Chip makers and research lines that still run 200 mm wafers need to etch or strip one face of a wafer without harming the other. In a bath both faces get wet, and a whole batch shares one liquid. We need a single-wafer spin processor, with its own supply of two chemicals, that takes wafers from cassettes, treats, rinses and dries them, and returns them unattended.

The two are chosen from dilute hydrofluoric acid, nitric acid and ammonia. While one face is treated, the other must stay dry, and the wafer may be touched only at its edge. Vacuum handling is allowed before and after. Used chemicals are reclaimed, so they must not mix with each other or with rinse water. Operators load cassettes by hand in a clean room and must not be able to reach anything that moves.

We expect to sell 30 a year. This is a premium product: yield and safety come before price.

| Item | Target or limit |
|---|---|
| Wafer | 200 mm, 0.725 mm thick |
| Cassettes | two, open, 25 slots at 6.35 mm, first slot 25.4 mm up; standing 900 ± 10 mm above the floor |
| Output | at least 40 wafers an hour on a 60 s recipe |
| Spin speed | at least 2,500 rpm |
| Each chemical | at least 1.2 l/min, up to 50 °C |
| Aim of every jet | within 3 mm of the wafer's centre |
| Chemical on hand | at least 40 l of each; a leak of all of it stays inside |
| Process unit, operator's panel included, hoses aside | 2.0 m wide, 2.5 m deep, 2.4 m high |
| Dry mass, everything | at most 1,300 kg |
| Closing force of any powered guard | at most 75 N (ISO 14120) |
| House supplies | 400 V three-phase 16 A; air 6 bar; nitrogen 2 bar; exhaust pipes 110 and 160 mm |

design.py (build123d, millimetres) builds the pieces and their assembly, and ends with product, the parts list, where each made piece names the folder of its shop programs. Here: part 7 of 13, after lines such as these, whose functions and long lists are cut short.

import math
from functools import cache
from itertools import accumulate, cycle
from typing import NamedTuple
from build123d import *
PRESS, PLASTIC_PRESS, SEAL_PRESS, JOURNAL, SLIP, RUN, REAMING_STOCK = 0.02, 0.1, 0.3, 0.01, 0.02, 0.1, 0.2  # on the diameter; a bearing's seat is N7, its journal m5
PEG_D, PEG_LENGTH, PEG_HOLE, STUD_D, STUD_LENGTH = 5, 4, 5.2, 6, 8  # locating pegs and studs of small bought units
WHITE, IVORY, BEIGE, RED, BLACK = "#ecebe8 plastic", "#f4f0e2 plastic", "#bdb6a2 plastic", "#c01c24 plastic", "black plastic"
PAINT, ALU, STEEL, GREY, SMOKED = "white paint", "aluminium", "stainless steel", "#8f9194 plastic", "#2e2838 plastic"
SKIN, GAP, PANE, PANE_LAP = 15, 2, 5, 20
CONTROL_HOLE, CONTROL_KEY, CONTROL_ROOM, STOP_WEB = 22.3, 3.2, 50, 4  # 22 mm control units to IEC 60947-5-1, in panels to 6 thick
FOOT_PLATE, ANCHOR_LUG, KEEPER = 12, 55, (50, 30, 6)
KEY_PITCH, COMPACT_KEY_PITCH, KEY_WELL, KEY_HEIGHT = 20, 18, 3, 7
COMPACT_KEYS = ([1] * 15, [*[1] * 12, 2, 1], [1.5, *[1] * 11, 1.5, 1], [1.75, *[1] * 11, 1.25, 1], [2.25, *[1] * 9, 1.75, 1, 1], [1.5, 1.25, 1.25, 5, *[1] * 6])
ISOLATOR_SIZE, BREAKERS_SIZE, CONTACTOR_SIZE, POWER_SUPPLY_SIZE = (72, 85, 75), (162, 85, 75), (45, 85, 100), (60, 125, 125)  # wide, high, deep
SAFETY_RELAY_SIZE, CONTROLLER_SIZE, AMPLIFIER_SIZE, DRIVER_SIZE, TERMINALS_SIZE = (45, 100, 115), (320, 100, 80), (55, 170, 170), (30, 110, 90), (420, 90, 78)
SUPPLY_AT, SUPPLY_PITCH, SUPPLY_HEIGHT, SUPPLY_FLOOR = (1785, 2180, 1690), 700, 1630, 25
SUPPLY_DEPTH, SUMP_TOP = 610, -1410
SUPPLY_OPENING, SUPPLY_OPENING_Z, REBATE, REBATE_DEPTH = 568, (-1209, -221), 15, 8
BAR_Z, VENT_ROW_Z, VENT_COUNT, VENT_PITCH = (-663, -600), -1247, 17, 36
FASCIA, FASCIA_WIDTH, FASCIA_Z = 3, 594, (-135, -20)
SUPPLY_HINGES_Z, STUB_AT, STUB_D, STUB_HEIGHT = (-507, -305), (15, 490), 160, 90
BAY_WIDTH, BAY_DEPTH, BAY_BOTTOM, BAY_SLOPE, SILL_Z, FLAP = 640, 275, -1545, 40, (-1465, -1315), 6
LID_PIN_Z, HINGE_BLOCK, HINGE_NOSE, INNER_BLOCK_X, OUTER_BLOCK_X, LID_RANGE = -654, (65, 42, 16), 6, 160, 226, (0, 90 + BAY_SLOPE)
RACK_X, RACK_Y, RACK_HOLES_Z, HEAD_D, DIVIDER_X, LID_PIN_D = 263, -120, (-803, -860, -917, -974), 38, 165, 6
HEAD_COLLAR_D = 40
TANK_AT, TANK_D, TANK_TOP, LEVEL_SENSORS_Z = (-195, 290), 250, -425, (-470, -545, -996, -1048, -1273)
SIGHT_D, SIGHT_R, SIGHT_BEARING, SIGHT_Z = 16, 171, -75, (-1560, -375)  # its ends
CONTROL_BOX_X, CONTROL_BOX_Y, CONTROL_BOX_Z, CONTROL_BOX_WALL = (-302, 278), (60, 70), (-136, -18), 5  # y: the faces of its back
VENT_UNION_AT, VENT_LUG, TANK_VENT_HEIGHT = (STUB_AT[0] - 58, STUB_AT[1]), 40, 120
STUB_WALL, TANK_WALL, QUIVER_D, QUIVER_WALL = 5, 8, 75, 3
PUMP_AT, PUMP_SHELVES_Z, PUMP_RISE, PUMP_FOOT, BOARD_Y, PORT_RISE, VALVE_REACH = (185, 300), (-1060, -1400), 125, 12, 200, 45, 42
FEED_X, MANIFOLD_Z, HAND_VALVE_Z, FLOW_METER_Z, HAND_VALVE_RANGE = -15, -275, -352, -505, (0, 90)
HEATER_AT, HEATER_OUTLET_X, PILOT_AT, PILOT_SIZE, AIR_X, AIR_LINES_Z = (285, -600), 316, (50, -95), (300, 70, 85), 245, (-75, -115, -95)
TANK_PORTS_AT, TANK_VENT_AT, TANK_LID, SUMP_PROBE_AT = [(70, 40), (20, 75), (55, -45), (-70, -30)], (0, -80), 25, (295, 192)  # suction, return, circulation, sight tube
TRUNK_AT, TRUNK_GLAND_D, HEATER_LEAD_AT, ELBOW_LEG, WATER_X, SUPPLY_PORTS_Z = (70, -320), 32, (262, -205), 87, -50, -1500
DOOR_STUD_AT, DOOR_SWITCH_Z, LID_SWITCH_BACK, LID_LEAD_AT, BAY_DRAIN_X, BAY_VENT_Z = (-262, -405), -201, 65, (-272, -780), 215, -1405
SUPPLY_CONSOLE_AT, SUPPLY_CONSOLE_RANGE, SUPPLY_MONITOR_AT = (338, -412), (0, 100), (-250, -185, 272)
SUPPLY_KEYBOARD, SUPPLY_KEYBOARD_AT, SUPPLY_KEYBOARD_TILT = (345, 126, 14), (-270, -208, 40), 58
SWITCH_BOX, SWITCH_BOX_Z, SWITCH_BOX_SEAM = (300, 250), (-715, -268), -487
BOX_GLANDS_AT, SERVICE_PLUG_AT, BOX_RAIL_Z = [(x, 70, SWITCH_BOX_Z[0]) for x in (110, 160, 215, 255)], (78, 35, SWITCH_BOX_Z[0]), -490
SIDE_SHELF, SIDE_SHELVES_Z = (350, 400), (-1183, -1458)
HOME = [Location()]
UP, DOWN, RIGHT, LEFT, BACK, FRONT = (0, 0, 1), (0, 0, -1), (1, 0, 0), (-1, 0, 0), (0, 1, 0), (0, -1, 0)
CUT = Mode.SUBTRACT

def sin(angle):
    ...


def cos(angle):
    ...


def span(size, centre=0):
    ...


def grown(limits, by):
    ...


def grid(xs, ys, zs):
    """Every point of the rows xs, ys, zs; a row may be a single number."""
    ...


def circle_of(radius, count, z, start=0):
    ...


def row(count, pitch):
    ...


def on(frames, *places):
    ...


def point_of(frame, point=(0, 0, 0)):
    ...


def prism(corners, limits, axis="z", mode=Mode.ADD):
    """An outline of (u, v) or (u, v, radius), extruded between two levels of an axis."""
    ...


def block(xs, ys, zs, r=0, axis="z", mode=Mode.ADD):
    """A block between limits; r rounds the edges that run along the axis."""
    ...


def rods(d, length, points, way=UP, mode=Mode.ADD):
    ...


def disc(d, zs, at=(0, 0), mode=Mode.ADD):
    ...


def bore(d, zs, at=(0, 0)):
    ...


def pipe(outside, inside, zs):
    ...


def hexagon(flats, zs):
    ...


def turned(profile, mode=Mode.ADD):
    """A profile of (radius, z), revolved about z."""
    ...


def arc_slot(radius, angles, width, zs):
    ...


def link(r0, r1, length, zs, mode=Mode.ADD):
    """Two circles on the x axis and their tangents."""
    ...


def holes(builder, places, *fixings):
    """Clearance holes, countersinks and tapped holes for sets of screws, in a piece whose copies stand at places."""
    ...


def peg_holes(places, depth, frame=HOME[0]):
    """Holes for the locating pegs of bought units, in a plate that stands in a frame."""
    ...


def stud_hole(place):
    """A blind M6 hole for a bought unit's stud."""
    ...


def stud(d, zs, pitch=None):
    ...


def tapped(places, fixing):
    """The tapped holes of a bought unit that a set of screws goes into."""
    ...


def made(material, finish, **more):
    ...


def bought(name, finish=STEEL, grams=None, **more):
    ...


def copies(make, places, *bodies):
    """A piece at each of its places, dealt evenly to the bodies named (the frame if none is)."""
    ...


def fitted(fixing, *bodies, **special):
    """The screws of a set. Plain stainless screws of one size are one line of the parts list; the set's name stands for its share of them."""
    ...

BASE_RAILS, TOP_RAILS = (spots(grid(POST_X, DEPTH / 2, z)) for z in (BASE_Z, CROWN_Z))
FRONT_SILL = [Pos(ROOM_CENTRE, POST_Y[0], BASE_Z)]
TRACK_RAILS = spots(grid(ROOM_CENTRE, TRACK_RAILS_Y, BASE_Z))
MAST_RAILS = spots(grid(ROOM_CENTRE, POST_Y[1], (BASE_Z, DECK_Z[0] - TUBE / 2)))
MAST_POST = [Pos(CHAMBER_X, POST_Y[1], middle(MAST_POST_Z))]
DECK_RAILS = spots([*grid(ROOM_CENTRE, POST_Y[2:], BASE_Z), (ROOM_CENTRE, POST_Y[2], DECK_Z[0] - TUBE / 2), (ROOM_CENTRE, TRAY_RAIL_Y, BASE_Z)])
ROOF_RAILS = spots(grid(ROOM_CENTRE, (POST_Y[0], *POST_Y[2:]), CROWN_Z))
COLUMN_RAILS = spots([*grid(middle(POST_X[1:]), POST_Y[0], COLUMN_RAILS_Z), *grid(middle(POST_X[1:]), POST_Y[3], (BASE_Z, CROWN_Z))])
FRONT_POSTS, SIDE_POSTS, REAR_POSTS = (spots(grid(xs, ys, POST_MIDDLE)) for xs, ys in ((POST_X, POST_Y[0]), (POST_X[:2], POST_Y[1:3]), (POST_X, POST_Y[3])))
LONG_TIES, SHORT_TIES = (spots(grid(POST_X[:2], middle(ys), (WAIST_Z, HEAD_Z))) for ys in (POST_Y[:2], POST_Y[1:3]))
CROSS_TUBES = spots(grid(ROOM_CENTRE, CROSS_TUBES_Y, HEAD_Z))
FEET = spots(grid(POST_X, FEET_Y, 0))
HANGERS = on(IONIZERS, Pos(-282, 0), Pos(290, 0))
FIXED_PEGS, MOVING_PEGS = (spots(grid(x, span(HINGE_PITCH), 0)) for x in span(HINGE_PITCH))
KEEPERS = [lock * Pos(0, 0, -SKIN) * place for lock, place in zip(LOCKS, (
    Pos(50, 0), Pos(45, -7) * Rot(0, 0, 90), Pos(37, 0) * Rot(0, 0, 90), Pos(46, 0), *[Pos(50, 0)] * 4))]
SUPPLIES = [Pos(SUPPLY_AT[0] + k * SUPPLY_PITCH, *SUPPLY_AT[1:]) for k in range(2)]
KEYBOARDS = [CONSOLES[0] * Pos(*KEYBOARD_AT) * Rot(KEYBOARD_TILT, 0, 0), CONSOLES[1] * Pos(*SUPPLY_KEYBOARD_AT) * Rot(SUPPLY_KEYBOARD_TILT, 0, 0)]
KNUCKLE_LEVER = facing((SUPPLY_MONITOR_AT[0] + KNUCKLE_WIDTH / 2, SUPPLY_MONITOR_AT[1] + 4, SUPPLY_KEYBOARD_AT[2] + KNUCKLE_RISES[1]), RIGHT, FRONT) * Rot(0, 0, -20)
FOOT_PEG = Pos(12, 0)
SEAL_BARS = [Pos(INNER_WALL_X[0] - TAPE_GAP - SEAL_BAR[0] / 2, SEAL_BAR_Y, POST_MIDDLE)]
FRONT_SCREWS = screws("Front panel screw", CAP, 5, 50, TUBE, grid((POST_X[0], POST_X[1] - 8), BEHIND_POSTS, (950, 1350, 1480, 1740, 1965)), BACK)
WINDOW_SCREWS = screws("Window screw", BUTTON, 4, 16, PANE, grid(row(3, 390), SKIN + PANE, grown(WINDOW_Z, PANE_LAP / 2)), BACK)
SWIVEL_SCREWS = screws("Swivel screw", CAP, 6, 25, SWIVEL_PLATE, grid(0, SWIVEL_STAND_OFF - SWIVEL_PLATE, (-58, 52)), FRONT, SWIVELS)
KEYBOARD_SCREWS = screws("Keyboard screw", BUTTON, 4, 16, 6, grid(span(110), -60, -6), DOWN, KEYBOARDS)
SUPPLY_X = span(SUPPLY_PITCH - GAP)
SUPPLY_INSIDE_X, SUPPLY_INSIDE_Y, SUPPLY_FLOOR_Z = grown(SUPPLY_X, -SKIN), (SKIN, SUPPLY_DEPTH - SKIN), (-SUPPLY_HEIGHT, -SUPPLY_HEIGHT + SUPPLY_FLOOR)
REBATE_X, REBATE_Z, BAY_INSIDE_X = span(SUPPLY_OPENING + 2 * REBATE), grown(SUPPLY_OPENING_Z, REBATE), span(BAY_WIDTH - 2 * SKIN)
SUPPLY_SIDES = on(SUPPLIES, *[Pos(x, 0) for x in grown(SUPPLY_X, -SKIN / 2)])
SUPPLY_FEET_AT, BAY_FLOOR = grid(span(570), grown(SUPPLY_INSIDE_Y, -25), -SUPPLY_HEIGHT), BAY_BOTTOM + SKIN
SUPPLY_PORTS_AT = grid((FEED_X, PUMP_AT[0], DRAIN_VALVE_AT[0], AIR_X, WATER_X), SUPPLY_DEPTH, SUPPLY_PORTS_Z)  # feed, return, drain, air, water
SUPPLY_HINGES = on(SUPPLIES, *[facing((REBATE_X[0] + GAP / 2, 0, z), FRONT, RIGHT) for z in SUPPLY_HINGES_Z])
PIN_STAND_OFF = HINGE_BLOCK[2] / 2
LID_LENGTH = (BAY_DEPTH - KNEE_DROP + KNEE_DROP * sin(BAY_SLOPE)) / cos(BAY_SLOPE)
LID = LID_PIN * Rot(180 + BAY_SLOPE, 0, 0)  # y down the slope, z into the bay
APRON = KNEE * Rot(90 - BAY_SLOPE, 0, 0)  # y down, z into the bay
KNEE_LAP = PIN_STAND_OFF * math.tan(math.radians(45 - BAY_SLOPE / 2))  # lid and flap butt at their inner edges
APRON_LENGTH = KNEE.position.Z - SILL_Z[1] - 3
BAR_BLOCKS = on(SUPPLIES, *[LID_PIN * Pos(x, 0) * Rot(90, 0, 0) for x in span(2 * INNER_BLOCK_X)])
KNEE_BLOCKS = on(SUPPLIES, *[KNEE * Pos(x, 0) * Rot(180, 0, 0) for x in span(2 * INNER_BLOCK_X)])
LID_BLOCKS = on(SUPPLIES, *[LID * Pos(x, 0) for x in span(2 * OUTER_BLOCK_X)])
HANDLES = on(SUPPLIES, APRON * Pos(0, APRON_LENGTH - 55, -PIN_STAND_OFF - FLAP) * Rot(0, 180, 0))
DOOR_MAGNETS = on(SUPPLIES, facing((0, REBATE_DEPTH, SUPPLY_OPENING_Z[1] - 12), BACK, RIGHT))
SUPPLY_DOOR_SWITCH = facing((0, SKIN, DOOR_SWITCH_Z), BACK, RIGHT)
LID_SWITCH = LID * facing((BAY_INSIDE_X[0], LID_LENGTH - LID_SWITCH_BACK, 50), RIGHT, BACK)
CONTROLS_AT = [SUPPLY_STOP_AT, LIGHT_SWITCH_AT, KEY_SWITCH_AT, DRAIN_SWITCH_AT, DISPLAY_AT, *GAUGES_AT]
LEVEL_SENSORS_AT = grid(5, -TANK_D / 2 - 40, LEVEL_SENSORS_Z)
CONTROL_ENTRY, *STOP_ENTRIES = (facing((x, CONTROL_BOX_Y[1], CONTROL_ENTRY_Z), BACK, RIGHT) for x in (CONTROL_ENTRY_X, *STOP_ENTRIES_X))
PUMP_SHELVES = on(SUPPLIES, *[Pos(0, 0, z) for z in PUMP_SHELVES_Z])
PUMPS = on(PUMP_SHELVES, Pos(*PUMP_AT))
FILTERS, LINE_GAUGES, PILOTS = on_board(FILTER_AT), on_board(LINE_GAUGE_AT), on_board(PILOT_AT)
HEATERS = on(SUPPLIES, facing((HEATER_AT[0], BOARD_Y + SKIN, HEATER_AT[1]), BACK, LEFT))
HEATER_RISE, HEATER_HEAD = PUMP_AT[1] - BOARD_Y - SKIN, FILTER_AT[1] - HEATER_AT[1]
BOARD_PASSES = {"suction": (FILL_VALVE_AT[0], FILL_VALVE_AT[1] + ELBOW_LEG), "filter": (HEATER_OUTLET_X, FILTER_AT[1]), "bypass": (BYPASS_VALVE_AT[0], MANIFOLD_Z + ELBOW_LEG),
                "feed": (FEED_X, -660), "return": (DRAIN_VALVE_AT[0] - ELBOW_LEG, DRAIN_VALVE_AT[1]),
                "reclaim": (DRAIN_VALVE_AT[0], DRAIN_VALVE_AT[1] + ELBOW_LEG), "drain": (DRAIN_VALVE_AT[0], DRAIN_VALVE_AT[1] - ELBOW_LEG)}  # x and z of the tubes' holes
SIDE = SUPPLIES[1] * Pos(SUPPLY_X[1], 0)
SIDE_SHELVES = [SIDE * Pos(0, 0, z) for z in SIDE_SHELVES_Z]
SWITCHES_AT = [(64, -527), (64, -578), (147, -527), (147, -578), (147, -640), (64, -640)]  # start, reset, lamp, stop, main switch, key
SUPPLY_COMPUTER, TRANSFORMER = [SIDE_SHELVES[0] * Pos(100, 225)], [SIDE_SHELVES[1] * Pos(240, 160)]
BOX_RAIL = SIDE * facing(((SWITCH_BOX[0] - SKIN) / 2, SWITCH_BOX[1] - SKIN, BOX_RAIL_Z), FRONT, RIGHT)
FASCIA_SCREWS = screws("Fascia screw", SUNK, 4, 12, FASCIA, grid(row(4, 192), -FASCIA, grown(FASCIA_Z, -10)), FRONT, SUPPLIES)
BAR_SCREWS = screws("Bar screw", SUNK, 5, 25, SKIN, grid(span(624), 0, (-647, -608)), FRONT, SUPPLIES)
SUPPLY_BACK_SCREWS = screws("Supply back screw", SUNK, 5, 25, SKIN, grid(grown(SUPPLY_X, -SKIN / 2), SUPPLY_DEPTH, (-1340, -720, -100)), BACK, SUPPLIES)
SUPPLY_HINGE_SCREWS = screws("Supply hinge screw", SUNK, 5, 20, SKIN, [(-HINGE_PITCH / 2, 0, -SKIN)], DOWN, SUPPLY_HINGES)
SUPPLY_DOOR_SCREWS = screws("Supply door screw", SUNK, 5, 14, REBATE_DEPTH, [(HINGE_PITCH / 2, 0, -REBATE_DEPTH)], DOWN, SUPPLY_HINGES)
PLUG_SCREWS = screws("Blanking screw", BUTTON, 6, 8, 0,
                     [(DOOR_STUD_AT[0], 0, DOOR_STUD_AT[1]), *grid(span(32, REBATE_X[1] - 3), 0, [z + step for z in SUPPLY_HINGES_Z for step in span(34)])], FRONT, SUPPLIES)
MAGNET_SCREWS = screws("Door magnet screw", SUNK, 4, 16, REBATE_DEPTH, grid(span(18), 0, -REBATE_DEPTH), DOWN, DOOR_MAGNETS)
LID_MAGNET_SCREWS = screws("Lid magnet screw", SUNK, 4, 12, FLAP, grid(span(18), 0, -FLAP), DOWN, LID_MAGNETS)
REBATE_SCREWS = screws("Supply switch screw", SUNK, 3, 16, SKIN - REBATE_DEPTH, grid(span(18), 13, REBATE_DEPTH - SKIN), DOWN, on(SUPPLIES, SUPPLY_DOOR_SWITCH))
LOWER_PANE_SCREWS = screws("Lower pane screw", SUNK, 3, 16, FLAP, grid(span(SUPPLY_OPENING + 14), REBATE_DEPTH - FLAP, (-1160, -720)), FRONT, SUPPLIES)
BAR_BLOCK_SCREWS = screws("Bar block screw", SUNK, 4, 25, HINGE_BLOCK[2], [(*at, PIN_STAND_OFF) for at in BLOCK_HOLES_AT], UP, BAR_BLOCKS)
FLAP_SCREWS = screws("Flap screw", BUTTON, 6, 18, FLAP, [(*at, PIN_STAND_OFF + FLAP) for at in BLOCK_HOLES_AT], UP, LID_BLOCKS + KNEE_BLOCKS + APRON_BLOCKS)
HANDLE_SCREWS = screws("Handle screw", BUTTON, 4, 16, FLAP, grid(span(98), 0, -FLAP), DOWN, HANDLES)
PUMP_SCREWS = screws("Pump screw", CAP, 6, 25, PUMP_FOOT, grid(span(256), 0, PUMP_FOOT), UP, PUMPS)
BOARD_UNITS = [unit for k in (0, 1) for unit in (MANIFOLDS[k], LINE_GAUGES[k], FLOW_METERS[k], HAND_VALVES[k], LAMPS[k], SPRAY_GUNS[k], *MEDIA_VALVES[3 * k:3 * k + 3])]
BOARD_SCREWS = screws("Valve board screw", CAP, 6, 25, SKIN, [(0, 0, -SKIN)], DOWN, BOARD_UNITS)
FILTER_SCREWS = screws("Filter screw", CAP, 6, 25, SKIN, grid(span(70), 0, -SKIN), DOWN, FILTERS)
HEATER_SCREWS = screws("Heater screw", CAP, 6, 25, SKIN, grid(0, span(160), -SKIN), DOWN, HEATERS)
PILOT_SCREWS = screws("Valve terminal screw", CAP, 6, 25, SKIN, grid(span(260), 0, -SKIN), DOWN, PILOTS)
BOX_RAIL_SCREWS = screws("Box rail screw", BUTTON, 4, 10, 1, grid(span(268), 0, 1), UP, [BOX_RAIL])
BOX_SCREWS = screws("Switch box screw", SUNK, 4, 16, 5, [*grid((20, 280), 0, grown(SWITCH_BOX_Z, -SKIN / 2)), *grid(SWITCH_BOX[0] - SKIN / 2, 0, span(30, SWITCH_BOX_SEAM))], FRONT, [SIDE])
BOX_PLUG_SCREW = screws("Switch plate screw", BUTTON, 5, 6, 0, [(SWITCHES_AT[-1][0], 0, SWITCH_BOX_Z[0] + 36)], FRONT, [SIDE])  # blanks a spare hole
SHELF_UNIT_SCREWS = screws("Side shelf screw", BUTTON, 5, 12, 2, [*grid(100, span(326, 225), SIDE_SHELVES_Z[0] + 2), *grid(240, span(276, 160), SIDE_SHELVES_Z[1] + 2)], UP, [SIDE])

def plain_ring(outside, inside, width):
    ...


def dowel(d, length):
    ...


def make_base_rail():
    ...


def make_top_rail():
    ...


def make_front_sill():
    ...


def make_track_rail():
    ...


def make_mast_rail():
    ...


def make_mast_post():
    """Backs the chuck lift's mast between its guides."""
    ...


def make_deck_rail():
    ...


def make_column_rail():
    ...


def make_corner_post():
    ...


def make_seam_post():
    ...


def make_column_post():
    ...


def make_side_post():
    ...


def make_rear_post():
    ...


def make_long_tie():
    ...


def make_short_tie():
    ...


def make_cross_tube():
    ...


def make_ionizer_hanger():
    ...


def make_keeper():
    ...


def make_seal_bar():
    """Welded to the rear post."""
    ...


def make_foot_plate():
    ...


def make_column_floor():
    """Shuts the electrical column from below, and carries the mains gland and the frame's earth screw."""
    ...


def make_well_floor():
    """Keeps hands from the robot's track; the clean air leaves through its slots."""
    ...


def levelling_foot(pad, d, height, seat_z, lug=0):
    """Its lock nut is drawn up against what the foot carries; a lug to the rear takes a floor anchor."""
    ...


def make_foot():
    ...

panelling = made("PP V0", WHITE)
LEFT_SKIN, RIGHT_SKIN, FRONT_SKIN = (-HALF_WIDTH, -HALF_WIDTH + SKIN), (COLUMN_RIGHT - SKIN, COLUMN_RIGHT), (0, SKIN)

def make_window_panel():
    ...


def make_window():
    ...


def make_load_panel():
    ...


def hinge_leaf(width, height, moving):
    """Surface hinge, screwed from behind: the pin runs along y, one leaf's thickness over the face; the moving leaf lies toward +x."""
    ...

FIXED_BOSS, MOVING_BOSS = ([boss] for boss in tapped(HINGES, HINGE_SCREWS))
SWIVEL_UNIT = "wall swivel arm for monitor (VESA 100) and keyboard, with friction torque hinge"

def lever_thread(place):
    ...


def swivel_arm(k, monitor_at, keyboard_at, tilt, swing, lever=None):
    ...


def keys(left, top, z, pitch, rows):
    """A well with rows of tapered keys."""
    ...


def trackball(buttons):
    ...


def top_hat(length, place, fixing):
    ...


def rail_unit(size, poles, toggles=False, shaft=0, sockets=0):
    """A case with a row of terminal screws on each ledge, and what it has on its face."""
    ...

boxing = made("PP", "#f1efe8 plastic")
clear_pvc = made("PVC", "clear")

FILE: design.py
def supply_front(supply):
    with BuildPart() as p:
        block(SUPPLY_X, FRONT_SKIN, (-SUPPLY_HEIGHT, 0))
        block(span(SUPPLY_OPENING), FRONT_SKIN, SUPPLY_OPENING_Z, 22, "y", CUT)
        block(REBATE_X, (0, REBATE_DEPTH), REBATE_Z, 36, "y", CUT)
        block(REBATE_X, FRONT_SKIN, grown(BAR_Z, 4), 4, "y", CUT)
        rods(24, SKIN, grid(row(VENT_COUNT, VENT_PITCH), 0, VENT_ROW_Z), BACK, CUT)
        rods(CONTROL_ROOM, SKIN, [(x, 0, z) for x, z in CONTROLS_AT], BACK, CUT)  # the fascia carries the units
        rods(24, SKIN, grid(BAY_DRAIN_X, 0, (BAY_VENT_Z, BAY_FLOOR + 13)), BACK, CUT)  # the quiver's corner is vented, and spills run to the leak sensor
        stud_hole(SUPPLY_DOOR_SWITCH)
        peg_holes(on(SUPPLY_HINGES[:2], *FIXED_PEGS), SKIN, SUPPLIES[0])
        holes(p, [supply], FASCIA_SCREWS, BAR_SCREWS, SUPPLY_HINGE_SCREWS, PLUG_SCREWS, LOWER_PANE_SCREWS, SWIVEL_SCREWS, REBATE_SCREWS)
    return p.part


@boxing
def make_supply_front():
    return supply_front(SUPPLIES[0])


@boxing
def make_console_cabinet_front():
    return supply_front(SUPPLIES[1])


def supply_side(trunk):
    with BuildPart() as p:
        block(span(SKIN), SUPPLY_INSIDE_Y, (-SUPPLY_HEIGHT, 0))
        if trunk:
            rods(TRUNK_GLAND_D, SKIN, [(-SKIN / 2, *TRUNK_AT)], RIGHT, CUT)  # M32 x 1.5
        holes(p, SUPPLY_SIDES[:1], SUPPLY_BACK_SCREWS)
    return p.part


@boxing
def make_supply_side():
    return supply_side(True)


@boxing
def make_supply_end():
    return supply_side(False)


@made("PP", "#e8cfa6 plastic")
def make_supply_back():
    with BuildPart() as p:
        block(SUPPLY_X, (SUPPLY_INSIDE_Y[1], SUPPLY_DEPTH), (SUMP_TOP, 0))
        holes(p, SUPPLIES[:1], SUPPLY_BACK_SCREWS)
    return p.part


@made("PP", "#e8cfa6 plastic")
def make_sump_wall():
    """Welded to floor and sides, it closes a sump of 75 l under the 50 l tank, and carries the ports."""
    with BuildPart() as p:
        block(SUPPLY_X, (SUPPLY_INSIDE_Y[1], SUPPLY_DEPTH), (-SUPPLY_HEIGHT, SUMP_TOP))
        rods(20, SKIN, SUPPLY_PORTS_AT, FRONT, CUT)  # M20 x 1.5
    return p.part


@boxing
def make_supply_top():
    """A lug in the exhaust opening holds the end of the tank's vent line."""
    with BuildPart() as p:
        block(SUPPLY_INSIDE_X, SUPPLY_INSIDE_Y, (-SKIN, 0))
        with BuildSketch():
            with Locations(STUB_AT):
                Circle(STUB_D / 2 - STUB_WALL)
            with Locations((VENT_UNION_AT[0] - VENT_LUG / 2, VENT_UNION_AT[1])):
                SlotCenterToCenter(VENT_LUG, VENT_LUG, mode=CUT)
            fillet(vertices().group_by(Axis.X)[0], 8)
        extrude(amount=-SKIN, mode=CUT)
        bore(20, (-SKIN, 0), VENT_UNION_AT)  # M20 x 1.5
    return p.part


@boxing
def make_control_box():
    """A tub welded to the front all round, which shuts the fascia's controls off from the chemical space. Dry air purges it and leaves at the fascia."""
    with BuildPart() as p:
        block(CONTROL_BOX_X, (SKIN, CONTROL_BOX_Y[1]), CONTROL_BOX_Z, 16, "y")
        block(grown(CONTROL_BOX_X, -CONTROL_BOX_WALL), (SKIN, CONTROL_BOX_Y[0]), grown(CONTROL_BOX_Z, -CONTROL_BOX_WALL), 12, "y", CUT)
        rods(TRUNK_GLAND_D, 10, [point_of(CONTROL_ENTRY)], FRONT, CUT)  # M32 x 1.5
        rods(16, 10, [point_of(entry) for entry in STOP_ENTRIES], FRONT, CUT)  # M16 x 1.5
    return p.part


@made("PP", "#a4a6a8 plastic")
def make_exhaust_stub():
    return plain_ring(STUB_D, STUB_D - 2 * STUB_WALL, STUB_HEIGHT)

@boxing
def make_supply_floor():
    with BuildPart() as p:
        block(SUPPLY_INSIDE_X, SUPPLY_INSIDE_Y, SUPPLY_FLOOR_Z)
        rods(12, 18, SUPPLY_FEET_AT, mode=CUT)
    return p.part


@bought("levelling foot 60, M12 x 55, polyamide pad, with lock nut", "#d8d4c4 plastic", 110, threads=stud(12, (30, 76)))
def make_supply_foot():
    return levelling_foot(60, 12, 76, SUPPLY_AT[2] - SUPPLY_HEIGHT)


@bought("stainless levelling foot 60, M12 x 55, with lock nut and anchor lug", grams=190, threads=stud(12, (30, 76)))
def make_anchor_foot():
    """With a full canister in its bay a cabinet would tip at 8 degrees, so its rear feet are bolted to the floor."""
    return levelling_foot(60, 12, 76, SUPPLY_AT[2] - SUPPLY_HEIGHT, ANCHOR_LUG)


def control_holes(points, ys):
    """Holes for 22 mm control units, each with the notch for its key."""
    rods(CONTROL_HOLE, ys[1] - ys[0], [(x, ys[0], z) for x, z in points], BACK, CUT)
    for x, z in points:
        block(span(CONTROL_KEY, x), ys, (z, z + 13.5), 1.5, "y", CUT)


@made("PVC", RED)
def make_fascia():
    with BuildPart() as p:
        block(span(FASCIA_WIDTH), (-FASCIA, 0), FASCIA_Z, 14, "y")
        control_holes(CONTROLS_AT, (-FASCIA, 0))
        holes(p, SUPPLIES[:1], FASCIA_SCREWS)
    return p.part


@made("PVC", RED)
def make_cross_bar():
    (low, high), ear, ledge = BAR_Z, 325, SUPPLY_OPENING / 2 - 2
    half = [(ear, low), (ear, high), (ledge, high, 6), (ledge, high + 16)]
    with BuildPart() as p:
        prism(half + [(-x, *rest) for x, *rest in reversed(half)], (0, 27), "y")
        for side in (-1, 1):  # ears behind the front
            block((side * (REBATE_X[1] - 1), side * ear), FRONT_SKIN, BAR_Z, mode=CUT)
        block(REBATE_X, (0, REBATE_DEPTH), (high, high + 16), mode=CUT)  # the door's ledge
        holes(p, SUPPLIES[:1], BAR_SCREWS, BAR_BLOCK_SCREWS)
    return p.part


@clear_pvc
def make_supply_door():
    """It has no catch: the cabinet's suction holds it in its rebate, and opening it breaks the stop circuit."""
    left, right = grown(REBATE_X, -GAP)
    low, high = BAR_Z[1] + GAP, REBATE_Z[1] - GAP
    with BuildPart() as p:
        prism([(left, low), (right, low), (right, high, 34), (left, high, 34)], (0, REBATE_DEPTH), "y")
        peg_holes(on(SUPPLY_HINGES[:2], *MOVING_PEGS), REBATE_DEPTH, SUPPLIES[0])
        holes(p, SUPPLIES[:1], SUPPLY_DOOR_SCREWS, PLUG_SCREWS, MAGNET_SCREWS)
    return p.part


@made("PVC", "#4b4250 plastic")
def make_drip_strip():
    with BuildPart() as p:
        prism([(REBATE_DEPTH, -548), (REBATE_DEPTH, -562), (26, -566), (26, -562)], span(552), "x")
    return p.part


@bought("coded magnet for safety switch", IVORY, 25, threads=tapped(DOOR_MAGNETS, MAGNET_SCREWS))
def make_door_magnet():
    with BuildPart() as p:
        block(span(40), span(18), (0, 13), 2)
        holes(p, DOOR_MAGNETS[:1], MAGNET_SCREWS)
    return p.part


@bought("sealed magnetic safety switch 24 V with M6 stud and two M3 holes", IVORY, 40, threads=stud(STUD_D, (0, -STUD_LENGTH)) + tapped(on(SUPPLIES, SUPPLY_DOOR_SWITCH), REBATE_SCREWS))
def make_guard_switch():
    with BuildPart() as p:
        block(span(36), span(36), (0, 13), 4)
        disc(STUD_D, (-STUD_LENGTH, 0))
        holes(p, on(SUPPLIES, SUPPLY_DOOR_SWITCH), REBATE_SCREWS)
    return p.part


@bought("polyamide surface hinge 50 x 52 with M5 inserts", BLACK, 18, threads=FIXED_BOSS)
def make_supply_hinge_base():
    return hinge_leaf(50, 52, False)


@bought("polyamide surface hinge 50 x 52 with M5 inserts", BLACK, 14, threads=MOVING_BOSS)
def make_supply_hinge_leaf():
    return hinge_leaf(50, 52, True)


@clear_pvc
def make_lower_pane():
    left, right = grown(REBATE_X, -1)
    low, high = REBATE_Z[0] + 1, BAR_Z[0] - 1
    with BuildPart() as p:
        prism([(left, low, 35), (right, low, 35), (right, high), (left, high)], (REBATE_DEPTH - FLAP, REBATE_DEPTH), "y")
        block((200, 275), FRONT_SKIN, (-1000, -780), 12, "y", CUT)  # for the suction hoses
        rods(4.5, SKIN, [(LID_LEAD_AT[0], 0, LID_LEAD_AT[1])], BACK, CUT)  # for the lid switch's lead
        holes(p, SUPPLIES[:1], LOWER_PANE_SCREWS)
    return p.part


def control(name, finish, grams):
    return bought(name, finish, grams, threads=stud(22, (0, -20), 1.5))


def control_barrel(bezel=30, height=8):
    disc(22, (-40, 0))
    disc(CONTROL_KEY - 2 * RUN, (-2.5, 0), (0, 11.4))
    disc(bezel, (0, height))


@control("selector switch 22 mm with legend carrier, 24 V", "#3a3c42 plastic", 45)
def make_light_switch():
    with BuildPart() as p:
        control_barrel()
        block(span(31), (-34, 16), (0, 2), 2)
        block(span(7), span(28), (8, 22), 2)
    return p.part


@control("key switch 22 mm, 24 V", BLACK, 60)
def make_key_switch():
    with BuildPart() as p:
        control_barrel(height=12)
        disc(18, (12, 20))
        block(span(2), span(10), (14, 20), mode=CUT)
    return p.part


@control("selector switch 22 mm with long lever, 24 V", BLACK, 45)
def make_drain_switch():
    with BuildPart() as p:
        control_barrel()
        block(span(8), (-28, 14), (8, 24), 3)
    return p.part


DISPLAY_UNIT, GAUGE_UNIT = "exhaust pressure switch with display 72 x 36, 24 V 2 W", "panel pressure gauge 50, 0 to 10 bar"


@control(DISPLAY_UNIT, "#b9b9b6 plastic", 90)
def make_exhaust_switch():
    with BuildPart() as p:
        control_barrel()
        block(span(72), span(36), (0, 9), 2)
        block(span(52), span(20, 3), (8, 9), mode=CUT)
    return p.part


@bought(DISPLAY_UNIT, "#38101c plastic", 5)
def make_exhaust_display():
    with BuildPart() as p:
        block(span(52), span(20, 3), (8, 9))
    return p.part


@control(GAUGE_UNIT, BLACK, 80)
def make_gauge_case():
    with BuildPart() as p:
        control_barrel(52, 10)
        bore(42, (6, 10))
        disc(4, (6, 9))
        prism([(-15, -6), (5, 1), (4, 3)], (8, 9))
    return p.part


@bought(GAUGE_UNIT, "#dfe3e8 plastic", 5)
def make_gauge_dial():
    with BuildPart() as p:
        pipe(42, 4, (6, 7))
        with Locations((0, 0, 7)):
            with PolarLocations(17, 11, -45, 297):
                Box(5, 0.8, 0.6, mode=CUT)
    return p.part


# ======== Supply cabinets: canister bay ========
def bay_side(side):
    def under_lid(y, below):
        """Height of the lid's outer face at y, less a depth square to it."""
        _, y0, z0 = point_of(LID, (0, 0, PIN_STAND_OFF + below))
        return z0 + (y - y0) * sin(BAY_SLOPE) / cos(BAY_SLOPE)

    inner, front, ledge = BAY_INSIDE_X[1], -BAY_DEPTH, -BAY_DEPTH + FLAP
    with BuildPart() as p:
        prism([(0, BAY_BOTTOM), (0, under_lid(0, 0)), (front, under_lid(front, 0)), (front, BAY_BOTTOM)], (side * inner, side * (inner + SKIN)), "x")
        prism([(0, under_lid(0, FLAP)), (0, 0), (front, 0), (front, SILL_Z[1]), (ledge, SILL_Z[1], 3), (ledge, under_lid(ledge, FLAP))], (side * inner, side * (inner + 8)), "x", CUT)
        vents = [*grid(side * inner, [y - 144 for y in row(6, 32)], -1135), *grid(side * inner, [y - 144 for y in row(7, 32)], -1170)]
        rods(14, SKIN, vents, (side, 0, 0), CUT)
        if side < 0:
            stud_hole(LID_SWITCH)
    return p.part


@boxing
def make_left_bay_side():
    return bay_side(-1)


@boxing
def make_right_bay_side():
    return bay_side(1)


def plain_plate(xs, ys, zs):
    with BuildPart() as p:
        block(xs, ys, zs)
    return p.part


@boxing
def make_bay_front():
    with BuildPart() as p:
        block(BAY_INSIDE_X, (-BAY_DEPTH, -BAY_DEPTH + SKIN), (BAY_BOTTOM, SILL_Z[1]))
        block(BAY_INSIDE_X, (-BAY_DEPTH, -BAY_DEPTH + 3), span(3, SILL_Z[0]), mode=CUT)
    return p.part


@boxing
def make_bay_floor():
    return plain_plate(BAY_INSIDE_X, (-BAY_DEPTH + SKIN, 0), (BAY_BOTTOM, BAY_FLOOR))


@boxing
def make_bay_divider():
    """A spill from the canister runs through its notch to the bay's drain hole."""
    front, top, (near, far), notch = -BAY_DEPTH + SKIN, SILL_Z[1] - 10, (-60, -20), BAY_FLOOR + 12
    with BuildPart() as p:
        prism([(front, BAY_FLOOR), (near, BAY_FLOOR), (near, notch, 6), (far, notch, 6), (far, BAY_FLOOR), (0, BAY_FLOOR), (0, top), (front, top)], span(SKIN, DIVIDER_X), "x")
    return p.part


@boxing
def make_lance_rack():
    with BuildPart() as p:
        block((RACK_X - 34, BAY_INSIDE_X[1]), (RACK_Y, RACK_Y + SKIN), (RACK_HOLES_Z[-1] - 32, RACK_HOLES_Z[0] + 30))
        rods(HEAD_D, SKIN, grid(RACK_X, RACK_Y, RACK_HOLES_Z), BACK, CUT)
    return p.part


@bought("keyed PE dispense head 38 for chemical canisters", "#6f6c84 plastic", 60, material="HDPE")
def make_dispense_head():
    with BuildPart() as p:
        pipe(HEAD_COLLAR_D, 10, (0, 4))
        pipe(HEAD_D + PLASTIC_PRESS, 10, (-30, 0))
    return p.part


@made("PP", "#d9b98c plastic")
def make_lance_quiver():
    return plain_ring(QUIVER_D, QUIVER_D - 2 * QUIVER_WALL, 500)


@clear_pvc
def make_bay_lid():
    with BuildPart() as p:
        block(grown(BAY_INSIDE_X, 7), (8, LID_LENGTH + KNEE_LAP), (PIN_STAND_OFF, PIN_STAND_OFF + FLAP))
        holes(p, [SUPPLIES[0] * LID], FLAP_SCREWS, LID_MAGNET_SCREWS)
    return p.part


@clear_pvc
def make_bay_flap():
    with BuildPart() as p:
        block(grown(BAY_INSIDE_X, 7), (-KNEE_LAP, APRON_LENGTH), (-PIN_STAND_OFF - FLAP, -PIN_STAND_OFF))
        holes(p, [SUPPLIES[0] * APRON], FLAP_SCREWS, HANDLE_SCREWS)
    return p.part


def hinge_block(pin_hole, places, fixing):
    width, length, thick = HINGE_BLOCK
    with BuildPart() as p:
        prism([(-HINGE_NOSE, -thick / 2, HINGE_NOSE), (length, -thick / 2), (length, thick / 2), (-HINGE_NOSE, thick / 2, HINGE_NOSE)], span(width), "x")
        rods(pin_hole, width, [(-width / 2, 0, 0)], RIGHT, CUT)
        holes(p, places[:1], fixing)
    return p.part


@boxing
def make_bar_block():
    return hinge_block(LID_PIN_D - PLASTIC_PRESS, BAR_BLOCKS, BAR_BLOCK_SCREWS)


@boxing
def make_knee_block():
    return hinge_block(LID_PIN_D - PLASTIC_PRESS, KNEE_BLOCKS, FLAP_SCREWS)


@boxing
def make_flap_block():
    return hinge_block(LID_PIN_D + RUN, LID_BLOCKS, FLAP_SCREWS)


@bought("stainless hinge pin 6 x 120, knurled at its fixed end", grams=27)
def make_lid_pin():
    return dowel(LID_PIN_D, 120)


@bought("bow handle 98, M4", BLACK, 30, threads=tapped(HANDLES, HANDLE_SCREWS))
def make_handle():
    with BuildPart() as p:
        with BuildLine(Plane.XZ):
            FilletPolyline((-49, 0), (-49, 34), (49, 34), (49, 0), radius=14)
        with BuildSketch():
            with Locations((-49, 0)):
                Circle(5)
        sweep()
        holes(p, HANDLES[:1], HANDLE_SCREWS)
    return p.part


# ======== Supply cabinets: chemical circuit ========
natural = made("PP", "#e8cfa6 plastic")


@natural
def make_tank_shell():
    with BuildPart() as p:
        pipe(TANK_D, TANK_D - 2 * TANK_WALL, (SUPPLY_FLOOR_Z[1] + SKIN, TANK_TOP))
        rods(SIGHT_D, TANK_D, [(0, 0, SIGHT_Z[0])], (cos(SIGHT_BEARING), sin(SIGHT_BEARING), 0), CUT)
    return p.part


@natural
def make_tank_bottom():
    with BuildPart() as p:
        disc(TANK_D + 16, (SUPPLY_FLOOR_Z[1], SUPPLY_FLOOR_Z[1] + SKIN))
    return p.part


@natural
def make_tank_lid():
    """Its nose guides the sight tube, which slides in it as the tank grows."""
    zs = (TANK_TOP, TANK_TOP + TANK_LID)
    with BuildPart() as plate:
        link(TANK_D / 2 + 8, SIGHT_D, SIGHT_R, zs)
        bore(SIGHT_D + 1, zs, (SIGHT_R, 0))
    with BuildPart() as p:
        add(plate.part, rotation=(0, 0, SIGHT_BEARING))
        bore(36, zs, TANK_VENT_AT)  # M36 x 2
        rods(20, TANK_LID, [(*at, TANK_TOP) for at in TANK_PORTS_AT], mode=CUT)  # M20 x 1.5
    return p.part


@bought("PFA tank vent filter, M36 x 2, with a flare for 12.7 tube", IVORY, 240, material="PFA", threads=stud(36, (0, -20), 2))
def make_tank_vent():
    with BuildPart() as p:
        turned([(8, -20), (18, -20), (18, 0), (40, 0), (40, 24), (36, 28), (26, 28), (26, 60), (34, 60), (34, 95), (14, 105),
                (14, TANK_VENT_HEIGHT), (4.75, TANK_VENT_HEIGHT), (4.75, 105), (8, 100)])
        rods(7, 45, circle_of(35, 16, 60), mode=CUT)  # flutes of its union nut
    return p.part


@natural
def make_sensor_strip():
    with BuildPart() as p:
        block(span(10), (-TANK_D / 2 - 60, -TANK_D / 2), (LEVEL_SENSORS_Z[-1] - 60, LEVEL_SENSORS_Z[0] + 30))
        rods(18, 10, LEVEL_SENSORS_AT, LEFT, CUT)  # M18 x 1
    return p.part


@bought("natural PP sight tube 16 x 2, 1185 long, with a weld-in elbow at its foot and a socket for 6.35 tube at its head", IVORY, 115, material="PP")
def make_sight_tube():
    """Fast to the tank at its foot only; a slack loop of tube opens its head to the tank's gas room. It passes 1.3 from the level sensors' faces."""
    start, (foot, head) = TANK_D / 2 - TANK_WALL, SIGHT_Z
    with BuildPart() as p:
        block(span(22, SIGHT_R), span(22), span(22, foot), 5)
        disc(SIGHT_D, SIGHT_Z, (SIGHT_R, 0))
        bore(SIGHT_D - 4, (foot - 7, head - 12), (SIGHT_R, 0))
        bore(4, (head - 12, head), (SIGHT_R, 0))
        rods(SIGHT_D, SIGHT_R - start - 8, [(start, 0, foot)], RIGHT)
        rods(SIGHT_D - 6, SIGHT_R - start, [(start, 0, foot)], RIGHT, CUT)
    return p.part


@bought("capacitive level sensor M18 x 1 with lock nut, 24 V", "#4d4250 plastic", 55, threads=stud(18, (-40, 30), 1))
def make_level_sensor():
    with BuildPart() as p:
        disc(18, (-40, 30))
        disc(10, (-60, -40))
        hexagon(24, (0, 6))
    return p.part


@natural
def make_pump_shelf():
    with BuildPart() as p:
        block((30, SUPPLY_INSIDE_X[1]), span(260, PUMP_AT[1]), (-SKIN, 0))
        bore(12, (-SKIN, 0), SUMP_PROBE_AT)  # M12 for the leak sensor; its lead rises through the upper shelf's
        holes(p, PUMP_SHELVES[:1], PUMP_SCREWS)
    return p.part


@boxing
def make_gusset():
    with BuildPart() as p:
        prism([(0, 0), (240, 0), (240, -12), (12, -75), (0, -75)], span(SKIN), "y")
    return p.part


@bought("air-driven PTFE diaphragm pump 20 l/min, 6 bar", "#1f4a38 plastic", 6000)
def make_pump():
    with BuildPart() as p:
        rods(224, 160, [(0, -80, PUMP_RISE)], BACK)
        fillet(p.edges().filter_by(GeomType.CIRCLE), 15)
        block(span(280), span(120), (0, PUMP_FOOT), 10)
        block(span(120), span(120), (PUMP_FOOT, 60))
        rods(22, 180, [(x, -90, PUMP_RISE + z) for x, z, _ in circle_of(78, 6, 0)], BACK)
        rods(60, 176, [(0, -88, PUMP_RISE)], BACK)  # inlet in front, air behind
        rods(28, 120, [(0, 0, PUMP_RISE)], LEFT)  # outlet
        holes(p, PUMPS[:1], PUMP_SCREWS)
    return p.part


@natural
def make_valve_board():
    right = SUPPLY_INSIDE_X[1]
    with BuildPart() as p:
        prism([(-115, -SKIN), (-115, -380), (-55, -380, 6), (-55, -790), (85, -790), (85, -720, 6), (right, -720), (right, -SKIN)], (BOARD_Y, BOARD_Y + SKIN), "y")
        rods(14, SKIN, [(x, BOARD_Y, z) for x, z in BOARD_PASSES.values()], BACK, CUT)
        rods(9, SKIN, [*grid(AIR_X, BOARD_Y, AIR_LINES_Z), (HEATER_LEAD_AT[0], BOARD_Y, HEATER_LEAD_AT[1])], BACK, CUT)
        peg_holes(on(BOARD_UNITS[:len(BOARD_UNITS) // 2], FOOT_PEG), SKIN, SUPPLIES[0])
        holes(p, SUPPLIES[:1], BOARD_SCREWS, FILTER_SCREWS, HEATER_SCREWS, PILOT_SCREWS)
    return p.part


def board_unit(name, finish, grams):
    return bought(name, finish, grams, threads=tapped(BOARD_UNITS, BOARD_SCREWS))


def board_foot(builder, reach):
    """A foot with one M6 insert, and a peg against turning."""
    block(span(40), span(36), (0, reach), 4)
    rods(PEG_D, PEG_LENGTH, [point_of(FOOT_PEG)], DOWN)
    holes(builder, BOARD_UNITS[:1], BOARD_SCREWS._replace(places=BOARD_SCREWS.places[:1]))


@bought("PFA filter housing 10 inch, 0.05 micron", IVORY, 1600, threads=tapped(FILTERS, FILTER_SCREWS))
def make_filter_housing():
    with BuildPart() as p:
        block(span(100), span(50), (0, 120), 6, "y")
        rods(90, 240, [(0, 0, 70)], FRONT)
        rods(44, 14, [(0, 0, 120)])
        holes(p, FILTERS[:1], FILTER_SCREWS)
    return p.part


@bought("PFA in-line heater 230 V 1500 W in an insulating case, with Pt100 thermostat and thermal fuse", IVORY, 2400, threads=tapped(HEATERS, HEATER_SCREWS))
def make_heater():
    """The chemical enters below, and leaves the head toward the filter and, on top, toward the bypass."""
    with BuildPart() as p:
        rods(86, 2 * HEATER_HEAD - 20, [(0, 20 - HEATER_HEAD, HEATER_RISE)], BACK)
        block(span(90), span(40, HEATER_HEAD), span(90, HEATER_RISE), 4, "y")
        rods(22, 2 * HEATER_HEAD + 20, [(0, 10 - HEATER_HEAD, HEATER_RISE)], BACK)
        for y in span(160):
            block(span(30), span(30, y), (0, HEATER_RISE), 4)
        holes(p, HEATERS[:1], HEATER_SCREWS)
    return p.part


@bought("sealed fieldbus valve terminal 24 V 10 W: five 3/2 valves, two regulators, twelve inputs and outputs", GREY, 2100, threads=tapped(PILOTS, PILOT_SCREWS))
def make_valve_terminal():
    width, height, depth = PILOT_SIZE
    with BuildPart() as p:
        block(span(width), span(height), (0, depth), 4)
        with Locations(*grid([x + 20 for x in row(6, 14)], 0, depth)):
            Box(1, height, 30, mode=CUT)
        rods(24, 18, grid((95, 128), 18, depth))
        holes(p, PILOTS[:1], PILOT_SCREWS)
    return p.part


def gauge_head(zs, y=0):
    """A 63 mm gauge, with its scale and its pointer behind the bezel."""
    dial = zs[1] - 3
    disc(63, zs, (0, y))
    bore(55, (dial, zs[1]), (0, y))
    with Locations((0, y, dial)):
        with PolarLocations(22, 9, -45, 270, endpoint=True):
            Box(6, 1, 1, mode=CUT)
    disc(6, (dial, dial + 2), (0, y))
    prism([(-15, y - 15), (6, y + 4), (4, y + 6)], (dial + 1, dial + 2))


@board_unit("PFA tee with back-pressure valve and guarded gauge 63, 0 to 4 bar", "#ead9b8 plastic", 450)
def make_gauge_tee():
    with BuildPart() as p:
        gauge_head((58, 80))
        board_foot(p, 58)
    return p.part


@board_unit("line pressure gauge 63 on a PFA gauge guard, 0 to 4 bar", "#ead9b8 plastic", 350)
def make_line_gauge():
    with BuildPart() as p:
        rods(56, 34, [(0, -17, 50)], BACK)
        rods(16, 30, [(0, 0, 50)], BACK)
        gauge_head((36, 66), 56)
        board_foot(p, 40)
    return p.part


@board_unit("PFA ultrasonic flow controller 0 to 3 l/min, 24 V 3 W", IVORY, 600)
def make_flow_controller():
    with BuildPart() as p:
        block(span(44), span(130), (20, 70), 6)
        rods(20, 180, [(0, -90, PORT_RISE)], BACK)
        board_foot(p, 30)
    return p.part


HAND_VALVE = "PVDF ball valve 20 with lever"


@board_unit(HAND_VALVE, IVORY, 300)
def make_hand_valve():
    with BuildPart() as p:
        rods(42, 90, [(0, -45, PORT_RISE)], BACK)
        disc(18, (45, 80))
        bore(8 + RUN, (68, 80))
        bore(12 + RUN, (68, 72 + RUN))
        arc_slot(6.5, HAND_VALVE_RANGE, 2.05, (77.5, 80))
        board_foot(p, 35)
    return p.part


@bought(HAND_VALVE, "#f0452c plastic", 25)
def make_hand_valve_lever():
    with BuildPart() as p:
        prism([(-15, -35, 4), (15, -35, 4), (15, 10), (6, 22), (6, 42, 2), (-6, 42, 2), (-6, 22), (-15, 10)], (80, 92))
        disc(8, (68, 80))
        disc(12, (68, 72))  # the stem's collar
        disc(2, (78, 80), (6.5, 0))  # stop pin
    return p.part


def diaphragm_valve(three_way):
    """Two ports lie along y; a three-way valve has its common port toward -x."""
    with BuildPart() as p:
        disc(50, (60, 100))
        rods(22, 2 * VALVE_REACH, [(0, -VALVE_REACH, PORT_RISE)], BACK)
        board_foot(p, 60)
        if three_way:
            rods(22, VALVE_REACH, [(0, 0, PORT_RISE)], LEFT)
    return p.part


@board_unit("PFA air-operated three-way diaphragm valve for 12.7 tube, spring return", IVORY, 320)
def make_media_valve():
    return diaphragm_valve(True)


@board_unit("PFA air-operated diaphragm valve for 6.35 tube, spring shut", IVORY, 260)
def make_water_valve():
    return diaphragm_valve(False)


@board_unit("PTFE water spray gun in its holder", WHITE, 260)
def make_spray_gun():
    with BuildPart() as p:
        prism([(-14, -170, 4), (14, -170, 4), (14, 20, 8), (-40, 32, 4), (-44, 12, 4), (-14, 0, 6)], (88, 112))
        prism([(-12, -10), (-28, -90), (-34, -88), (-20, 4)], (94, 106))
        board_foot(p, 88)
    return p.part


@board_unit("sealed cabinet lamp 24 V 8 W", "#fff4d6 plastic", 200)
def make_cabinet_lamp():
    with BuildPart() as p:
        rods(34, 90, [(-45, 0, 50)], RIGHT)
        board_foot(p, 45)
    return p.part


# ======== Supply cabinets: console, switch box and shelves ========
@bought(SWIVEL_UNIT, "#a9adb3 paint", 1700, threads=lever_thread(KNUCKLE_LEVER))
def make_supply_console_arm():
    return swivel_arm(1, SUPPLY_MONITOR_AT, SUPPLY_KEYBOARD_AT, SUPPLY_KEYBOARD_TILT, SUPPLY_CONSOLE_RANGE, KNUCKLE_LEVER)


COMPACT_KEYBOARD = "compact keyboard with trackball, USB 5 V"


@bought(COMPACT_KEYBOARD, "#ebe6d6 plastic", 550, threads=tapped(KEYBOARDS, KEYBOARD_SCREWS))
def make_supply_keyboard():
    width, depth, height = SUPPLY_KEYBOARD
    with BuildPart() as p:
        block(span(width), (-depth, 0), (0, height), 6)
        fillet(p.faces().sort_by(Axis.Z)[-1].edges(), 3)
        keys(-163, -10, height, COMPACT_KEY_PITCH, COMPACT_KEYS)
        for side in (-1, 1):  # the trackball's buttons
            prism([(140 + side * x, y, 2) for x, y in ((1, -117), (24, -117), (24, -96), (1, -103))], (height, height + 2))
        rods(4, 1, grid((123, 132, 141, 157), -20, height), DOWN, CUT)  # status lamps
        holes(p, KEYBOARDS[1:], KEYBOARD_SCREWS)
    return p.part


@bought(COMPACT_KEYBOARD, "#3a3f48 plastic", 25)
def make_supply_trackball():
    return trackball(False)


@boxing
def make_switch_box_top():
    with BuildPart() as p:
        block((0, SWITCH_BOX[0]), (5, SWITCH_BOX[1]), (SWITCH_BOX_Z[1] - SKIN, SWITCH_BOX_Z[1]))
        holes(p, [SIDE], BOX_SCREWS)
    return p.part


@boxing
def make_switch_box_floor():
    with BuildPart() as p:
        block((0, SWITCH_BOX[0]), (5, SWITCH_BOX[1]), (SWITCH_BOX_Z[0], SWITCH_BOX_Z[0] + SKIN))
        rods(16, SKIN, [*BOX_GLANDS_AT, SERVICE_PLUG_AT], UP, CUT)  # M16 x 1.5
        holes(p, [SIDE], BOX_SCREWS)
    return p.part


@boxing
def make_switch_box_side():
    with BuildPart() as p:
        block((SWITCH_BOX[0] - SKIN, SWITCH_BOX[0]), (5, SWITCH_BOX[1]), grown(SWITCH_BOX_Z, -SKIN))
        holes(p, [SIDE], BOX_SCREWS)
    return p.part


@boxing
def make_switch_box_back():
    with BuildPart() as p:
        block((0, SWITCH_BOX[0] - SKIN), (SWITCH_BOX[1] - SKIN, SWITCH_BOX[1]), grown(SWITCH_BOX_Z, -SKIN))
        holes(p, [SIDE], BOX_RAIL_SCREWS)
    return p.part


@panelling
def make_switch_plate():
    with BuildPart() as p:
        block((1, SWITCH_BOX[0]), (0, 5), SWITCH_BOX_Z)
        block((1, SWITCH_BOX[0]), (0, 1.5), span(2, SWITCH_BOX_SEAM), mode=CUT)
        control_holes(SWITCHES_AT, (0, 5))
        holes(p, [SIDE], BOX_SCREWS, BOX_PLUG_SCREW)
    return p.part


@bought("top-hat rail EN 60715 35 x 7.5 x 280", "zinc steel", 95)
def make_box_rail():
    return top_hat(280, BOX_RAIL, BOX_RAIL_SCREWS)


@bought("row of nine three-level terminals 2.5 mm2 with earth terminals, with rail clip", GREY, 170)
def make_box_terminals():
    return rail_unit((48, *TERMINALS_SIZE[1:]), 5)


@bought("two-zone temperature controller with solid-state relays 230 V 10 A, with rail clip", BLACK, 420)
def make_zone_controller():
    return rail_unit(SAFETY_RELAY_SIZE, 4, sockets=1)


@bought("residual-current circuit breaker 400 V 10 A 30 mA with overload trip, four poles, with rail clip", WHITE, 480)
def make_box_breakers():
    return rail_unit((72, *BREAKERS_SIZE[1:]), 4, toggles=True)


@bought("power supply 230 V to 24 V 5 A, with rail clip", ALU, 600)
def make_box_power_supply():
    return rail_unit((40, *POWER_SUPPLY_SIZE[1:]), 4)


@bought("loop plug for a service pendant's stop button, with its panel socket M16 x 1.5", RED, 30, threads=stud(16, (0, -SKIN), 1.5))
def make_service_plug():
    """In series with the guard switches: it bridges none of them, and pulling it stops the cabinets."""
    with BuildPart() as p:
        block(span(34), span(18), (0, 38), 3)
        disc(16, (-SKIN, 0))
    return p.part


PUSH_BUTTON = "lit push button 22 mm with legend carrier, 24 V"


@control(PUSH_BUTTON, "#2c2e32 plastic", 40)
def make_push_button():
    with BuildPart() as p:
        control_barrel(29, 10)
        block(span(31), (-33, 16), (0, 2), 2)
    return p.part


def button_lens():
    with BuildPart() as p:
        turned([(0, 10), (11.5, 10), (11.5, 12), (9, 13), (0, 13)])
    return p.part


@bought(PUSH_BUTTON, "#15794c plastic", 2)
def make_green_lens():
    return button_lens()


@bought(PUSH_BUTTON, "#d9e2e6 plastic", 2)
def make_white_lens():
    return button_lens()


@bought(PUSH_BUTTON, "#a5161e plastic", 2)
def make_red_lens():
    return button_lens()


MAIN_SWITCH = "main switch 400 V 16 A, three poles, 22 mm centre mounting"


@control(MAIN_SWITCH, "#e6c419 plastic", 110)
def make_main_switch():
    with BuildPart() as p:
        control_barrel()
        block(span(48), span(48), (0, 8), 3)
    return p.part

@bought(MAIN_SWITCH, RED, 15)
def make_main_switch_knob():
    with BuildPart() as p:
        disc(36, (8, 16))
        block(span(40), span(10), (16, 30), 3)
    return p.part


@bought("compact industrial computer 230 V 150 W", "#dcdad2 paint", 6000)
def make_supply_computer():
    with BuildPart() as p:
        block(span(60), span(346), (0, 2))
        block(span(160), span(306), (0, 215), 4, "y")
        rods(5, 2, grid((45, 55, 65), -153, [80 + z for z in row(9, 12)]), BACK, CUT)
        block((15, 32), (-153, -150), (20, 170), mode=CUT)
        block((48, 66), (-156, -153), (150, 175))
        holes(p, SUPPLY_COMPUTER, SHELF_UNIT_SCREWS)
    return p.part


@bought("cased isolating transformer 230 V 1000 VA", "#3a4654 paint", 11000)
def make_transformer():
    with BuildPart() as p:
        block(span(60), span(296), (0, 2))
        block(span(200), span(256), (0, 135), 5, "y")
        holes(p, TRANSFORMER, SHELF_UNIT_SCREWS)
    return p.part


@boxing
def make_side_shelf():
    with BuildPart() as p:
        block((0, SIDE_SHELF[0]), (0, SIDE_SHELF[1]), (-SKIN, 0))
        holes(p, SIDE_SHELVES, SHELF_UNIT_SCREWS)
    return p.part


if __name__ == "__main__":
    assembly = Compound(children=[
        *copies(make_base_rail, BASE_RAILS),  # Base rail
        *copies(make_top_rail, TOP_RAILS),  # Top rail
        *copies(make_front_sill, FRONT_SILL),  # Front sill
        *copies(make_track_rail, TRACK_RAILS),  # Track rail
        *copies(make_mast_rail, MAST_RAILS),  # Mast rail
        *copies(make_mast_post, MAST_POST),  # Mast post
        *copies(make_deck_rail, DECK_RAILS + ROOF_RAILS),  # Deck rail
        *copies(make_seal_bar, SEAL_BARS),  # Seal bar
        *copies(make_column_rail, COLUMN_RAILS),  # Column rail
        *copies(make_corner_post, FRONT_POSTS[:1]),  # Corner post
        *copies(make_seam_post, FRONT_POSTS[1:2]),  # Seam post
        *copies(make_column_post, FRONT_POSTS[2:]),  # Column post
        *copies(make_side_post, SIDE_POSTS),  # Side post
        *copies(make_rear_post, REAR_POSTS),  # Rear post
        *copies(make_long_tie, LONG_TIES),  # Long tie
        *copies(make_short_tie, SHORT_TIES),  # Short tie
        *copies(make_cross_tube, CROSS_TUBES),  # Cross tube
        *copies(make_ionizer_hanger, HANGERS),  # Ionizer hanger
        *copies(make_keeper, KEEPERS),  # Keeper
        *copies(make_foot_plate, FEET),  # Foot plate
        *copies(make_column_floor, HOME),  # Column floor
        *copies(make_well_floor, HOME),  # Well floor
        *copies(make_foot, FEET),  # Foot
        *copies(make_window_panel, HOME),  # Window panel
        *copies(make_window, HOME),  # Window
        *fitted(WINDOW_SCREWS),  # Button screw M4x16
        *copies(make_load_panel, HOME),  # Load panel
        *fitted(FRONT_SCREWS),  # Cap screw M5x50
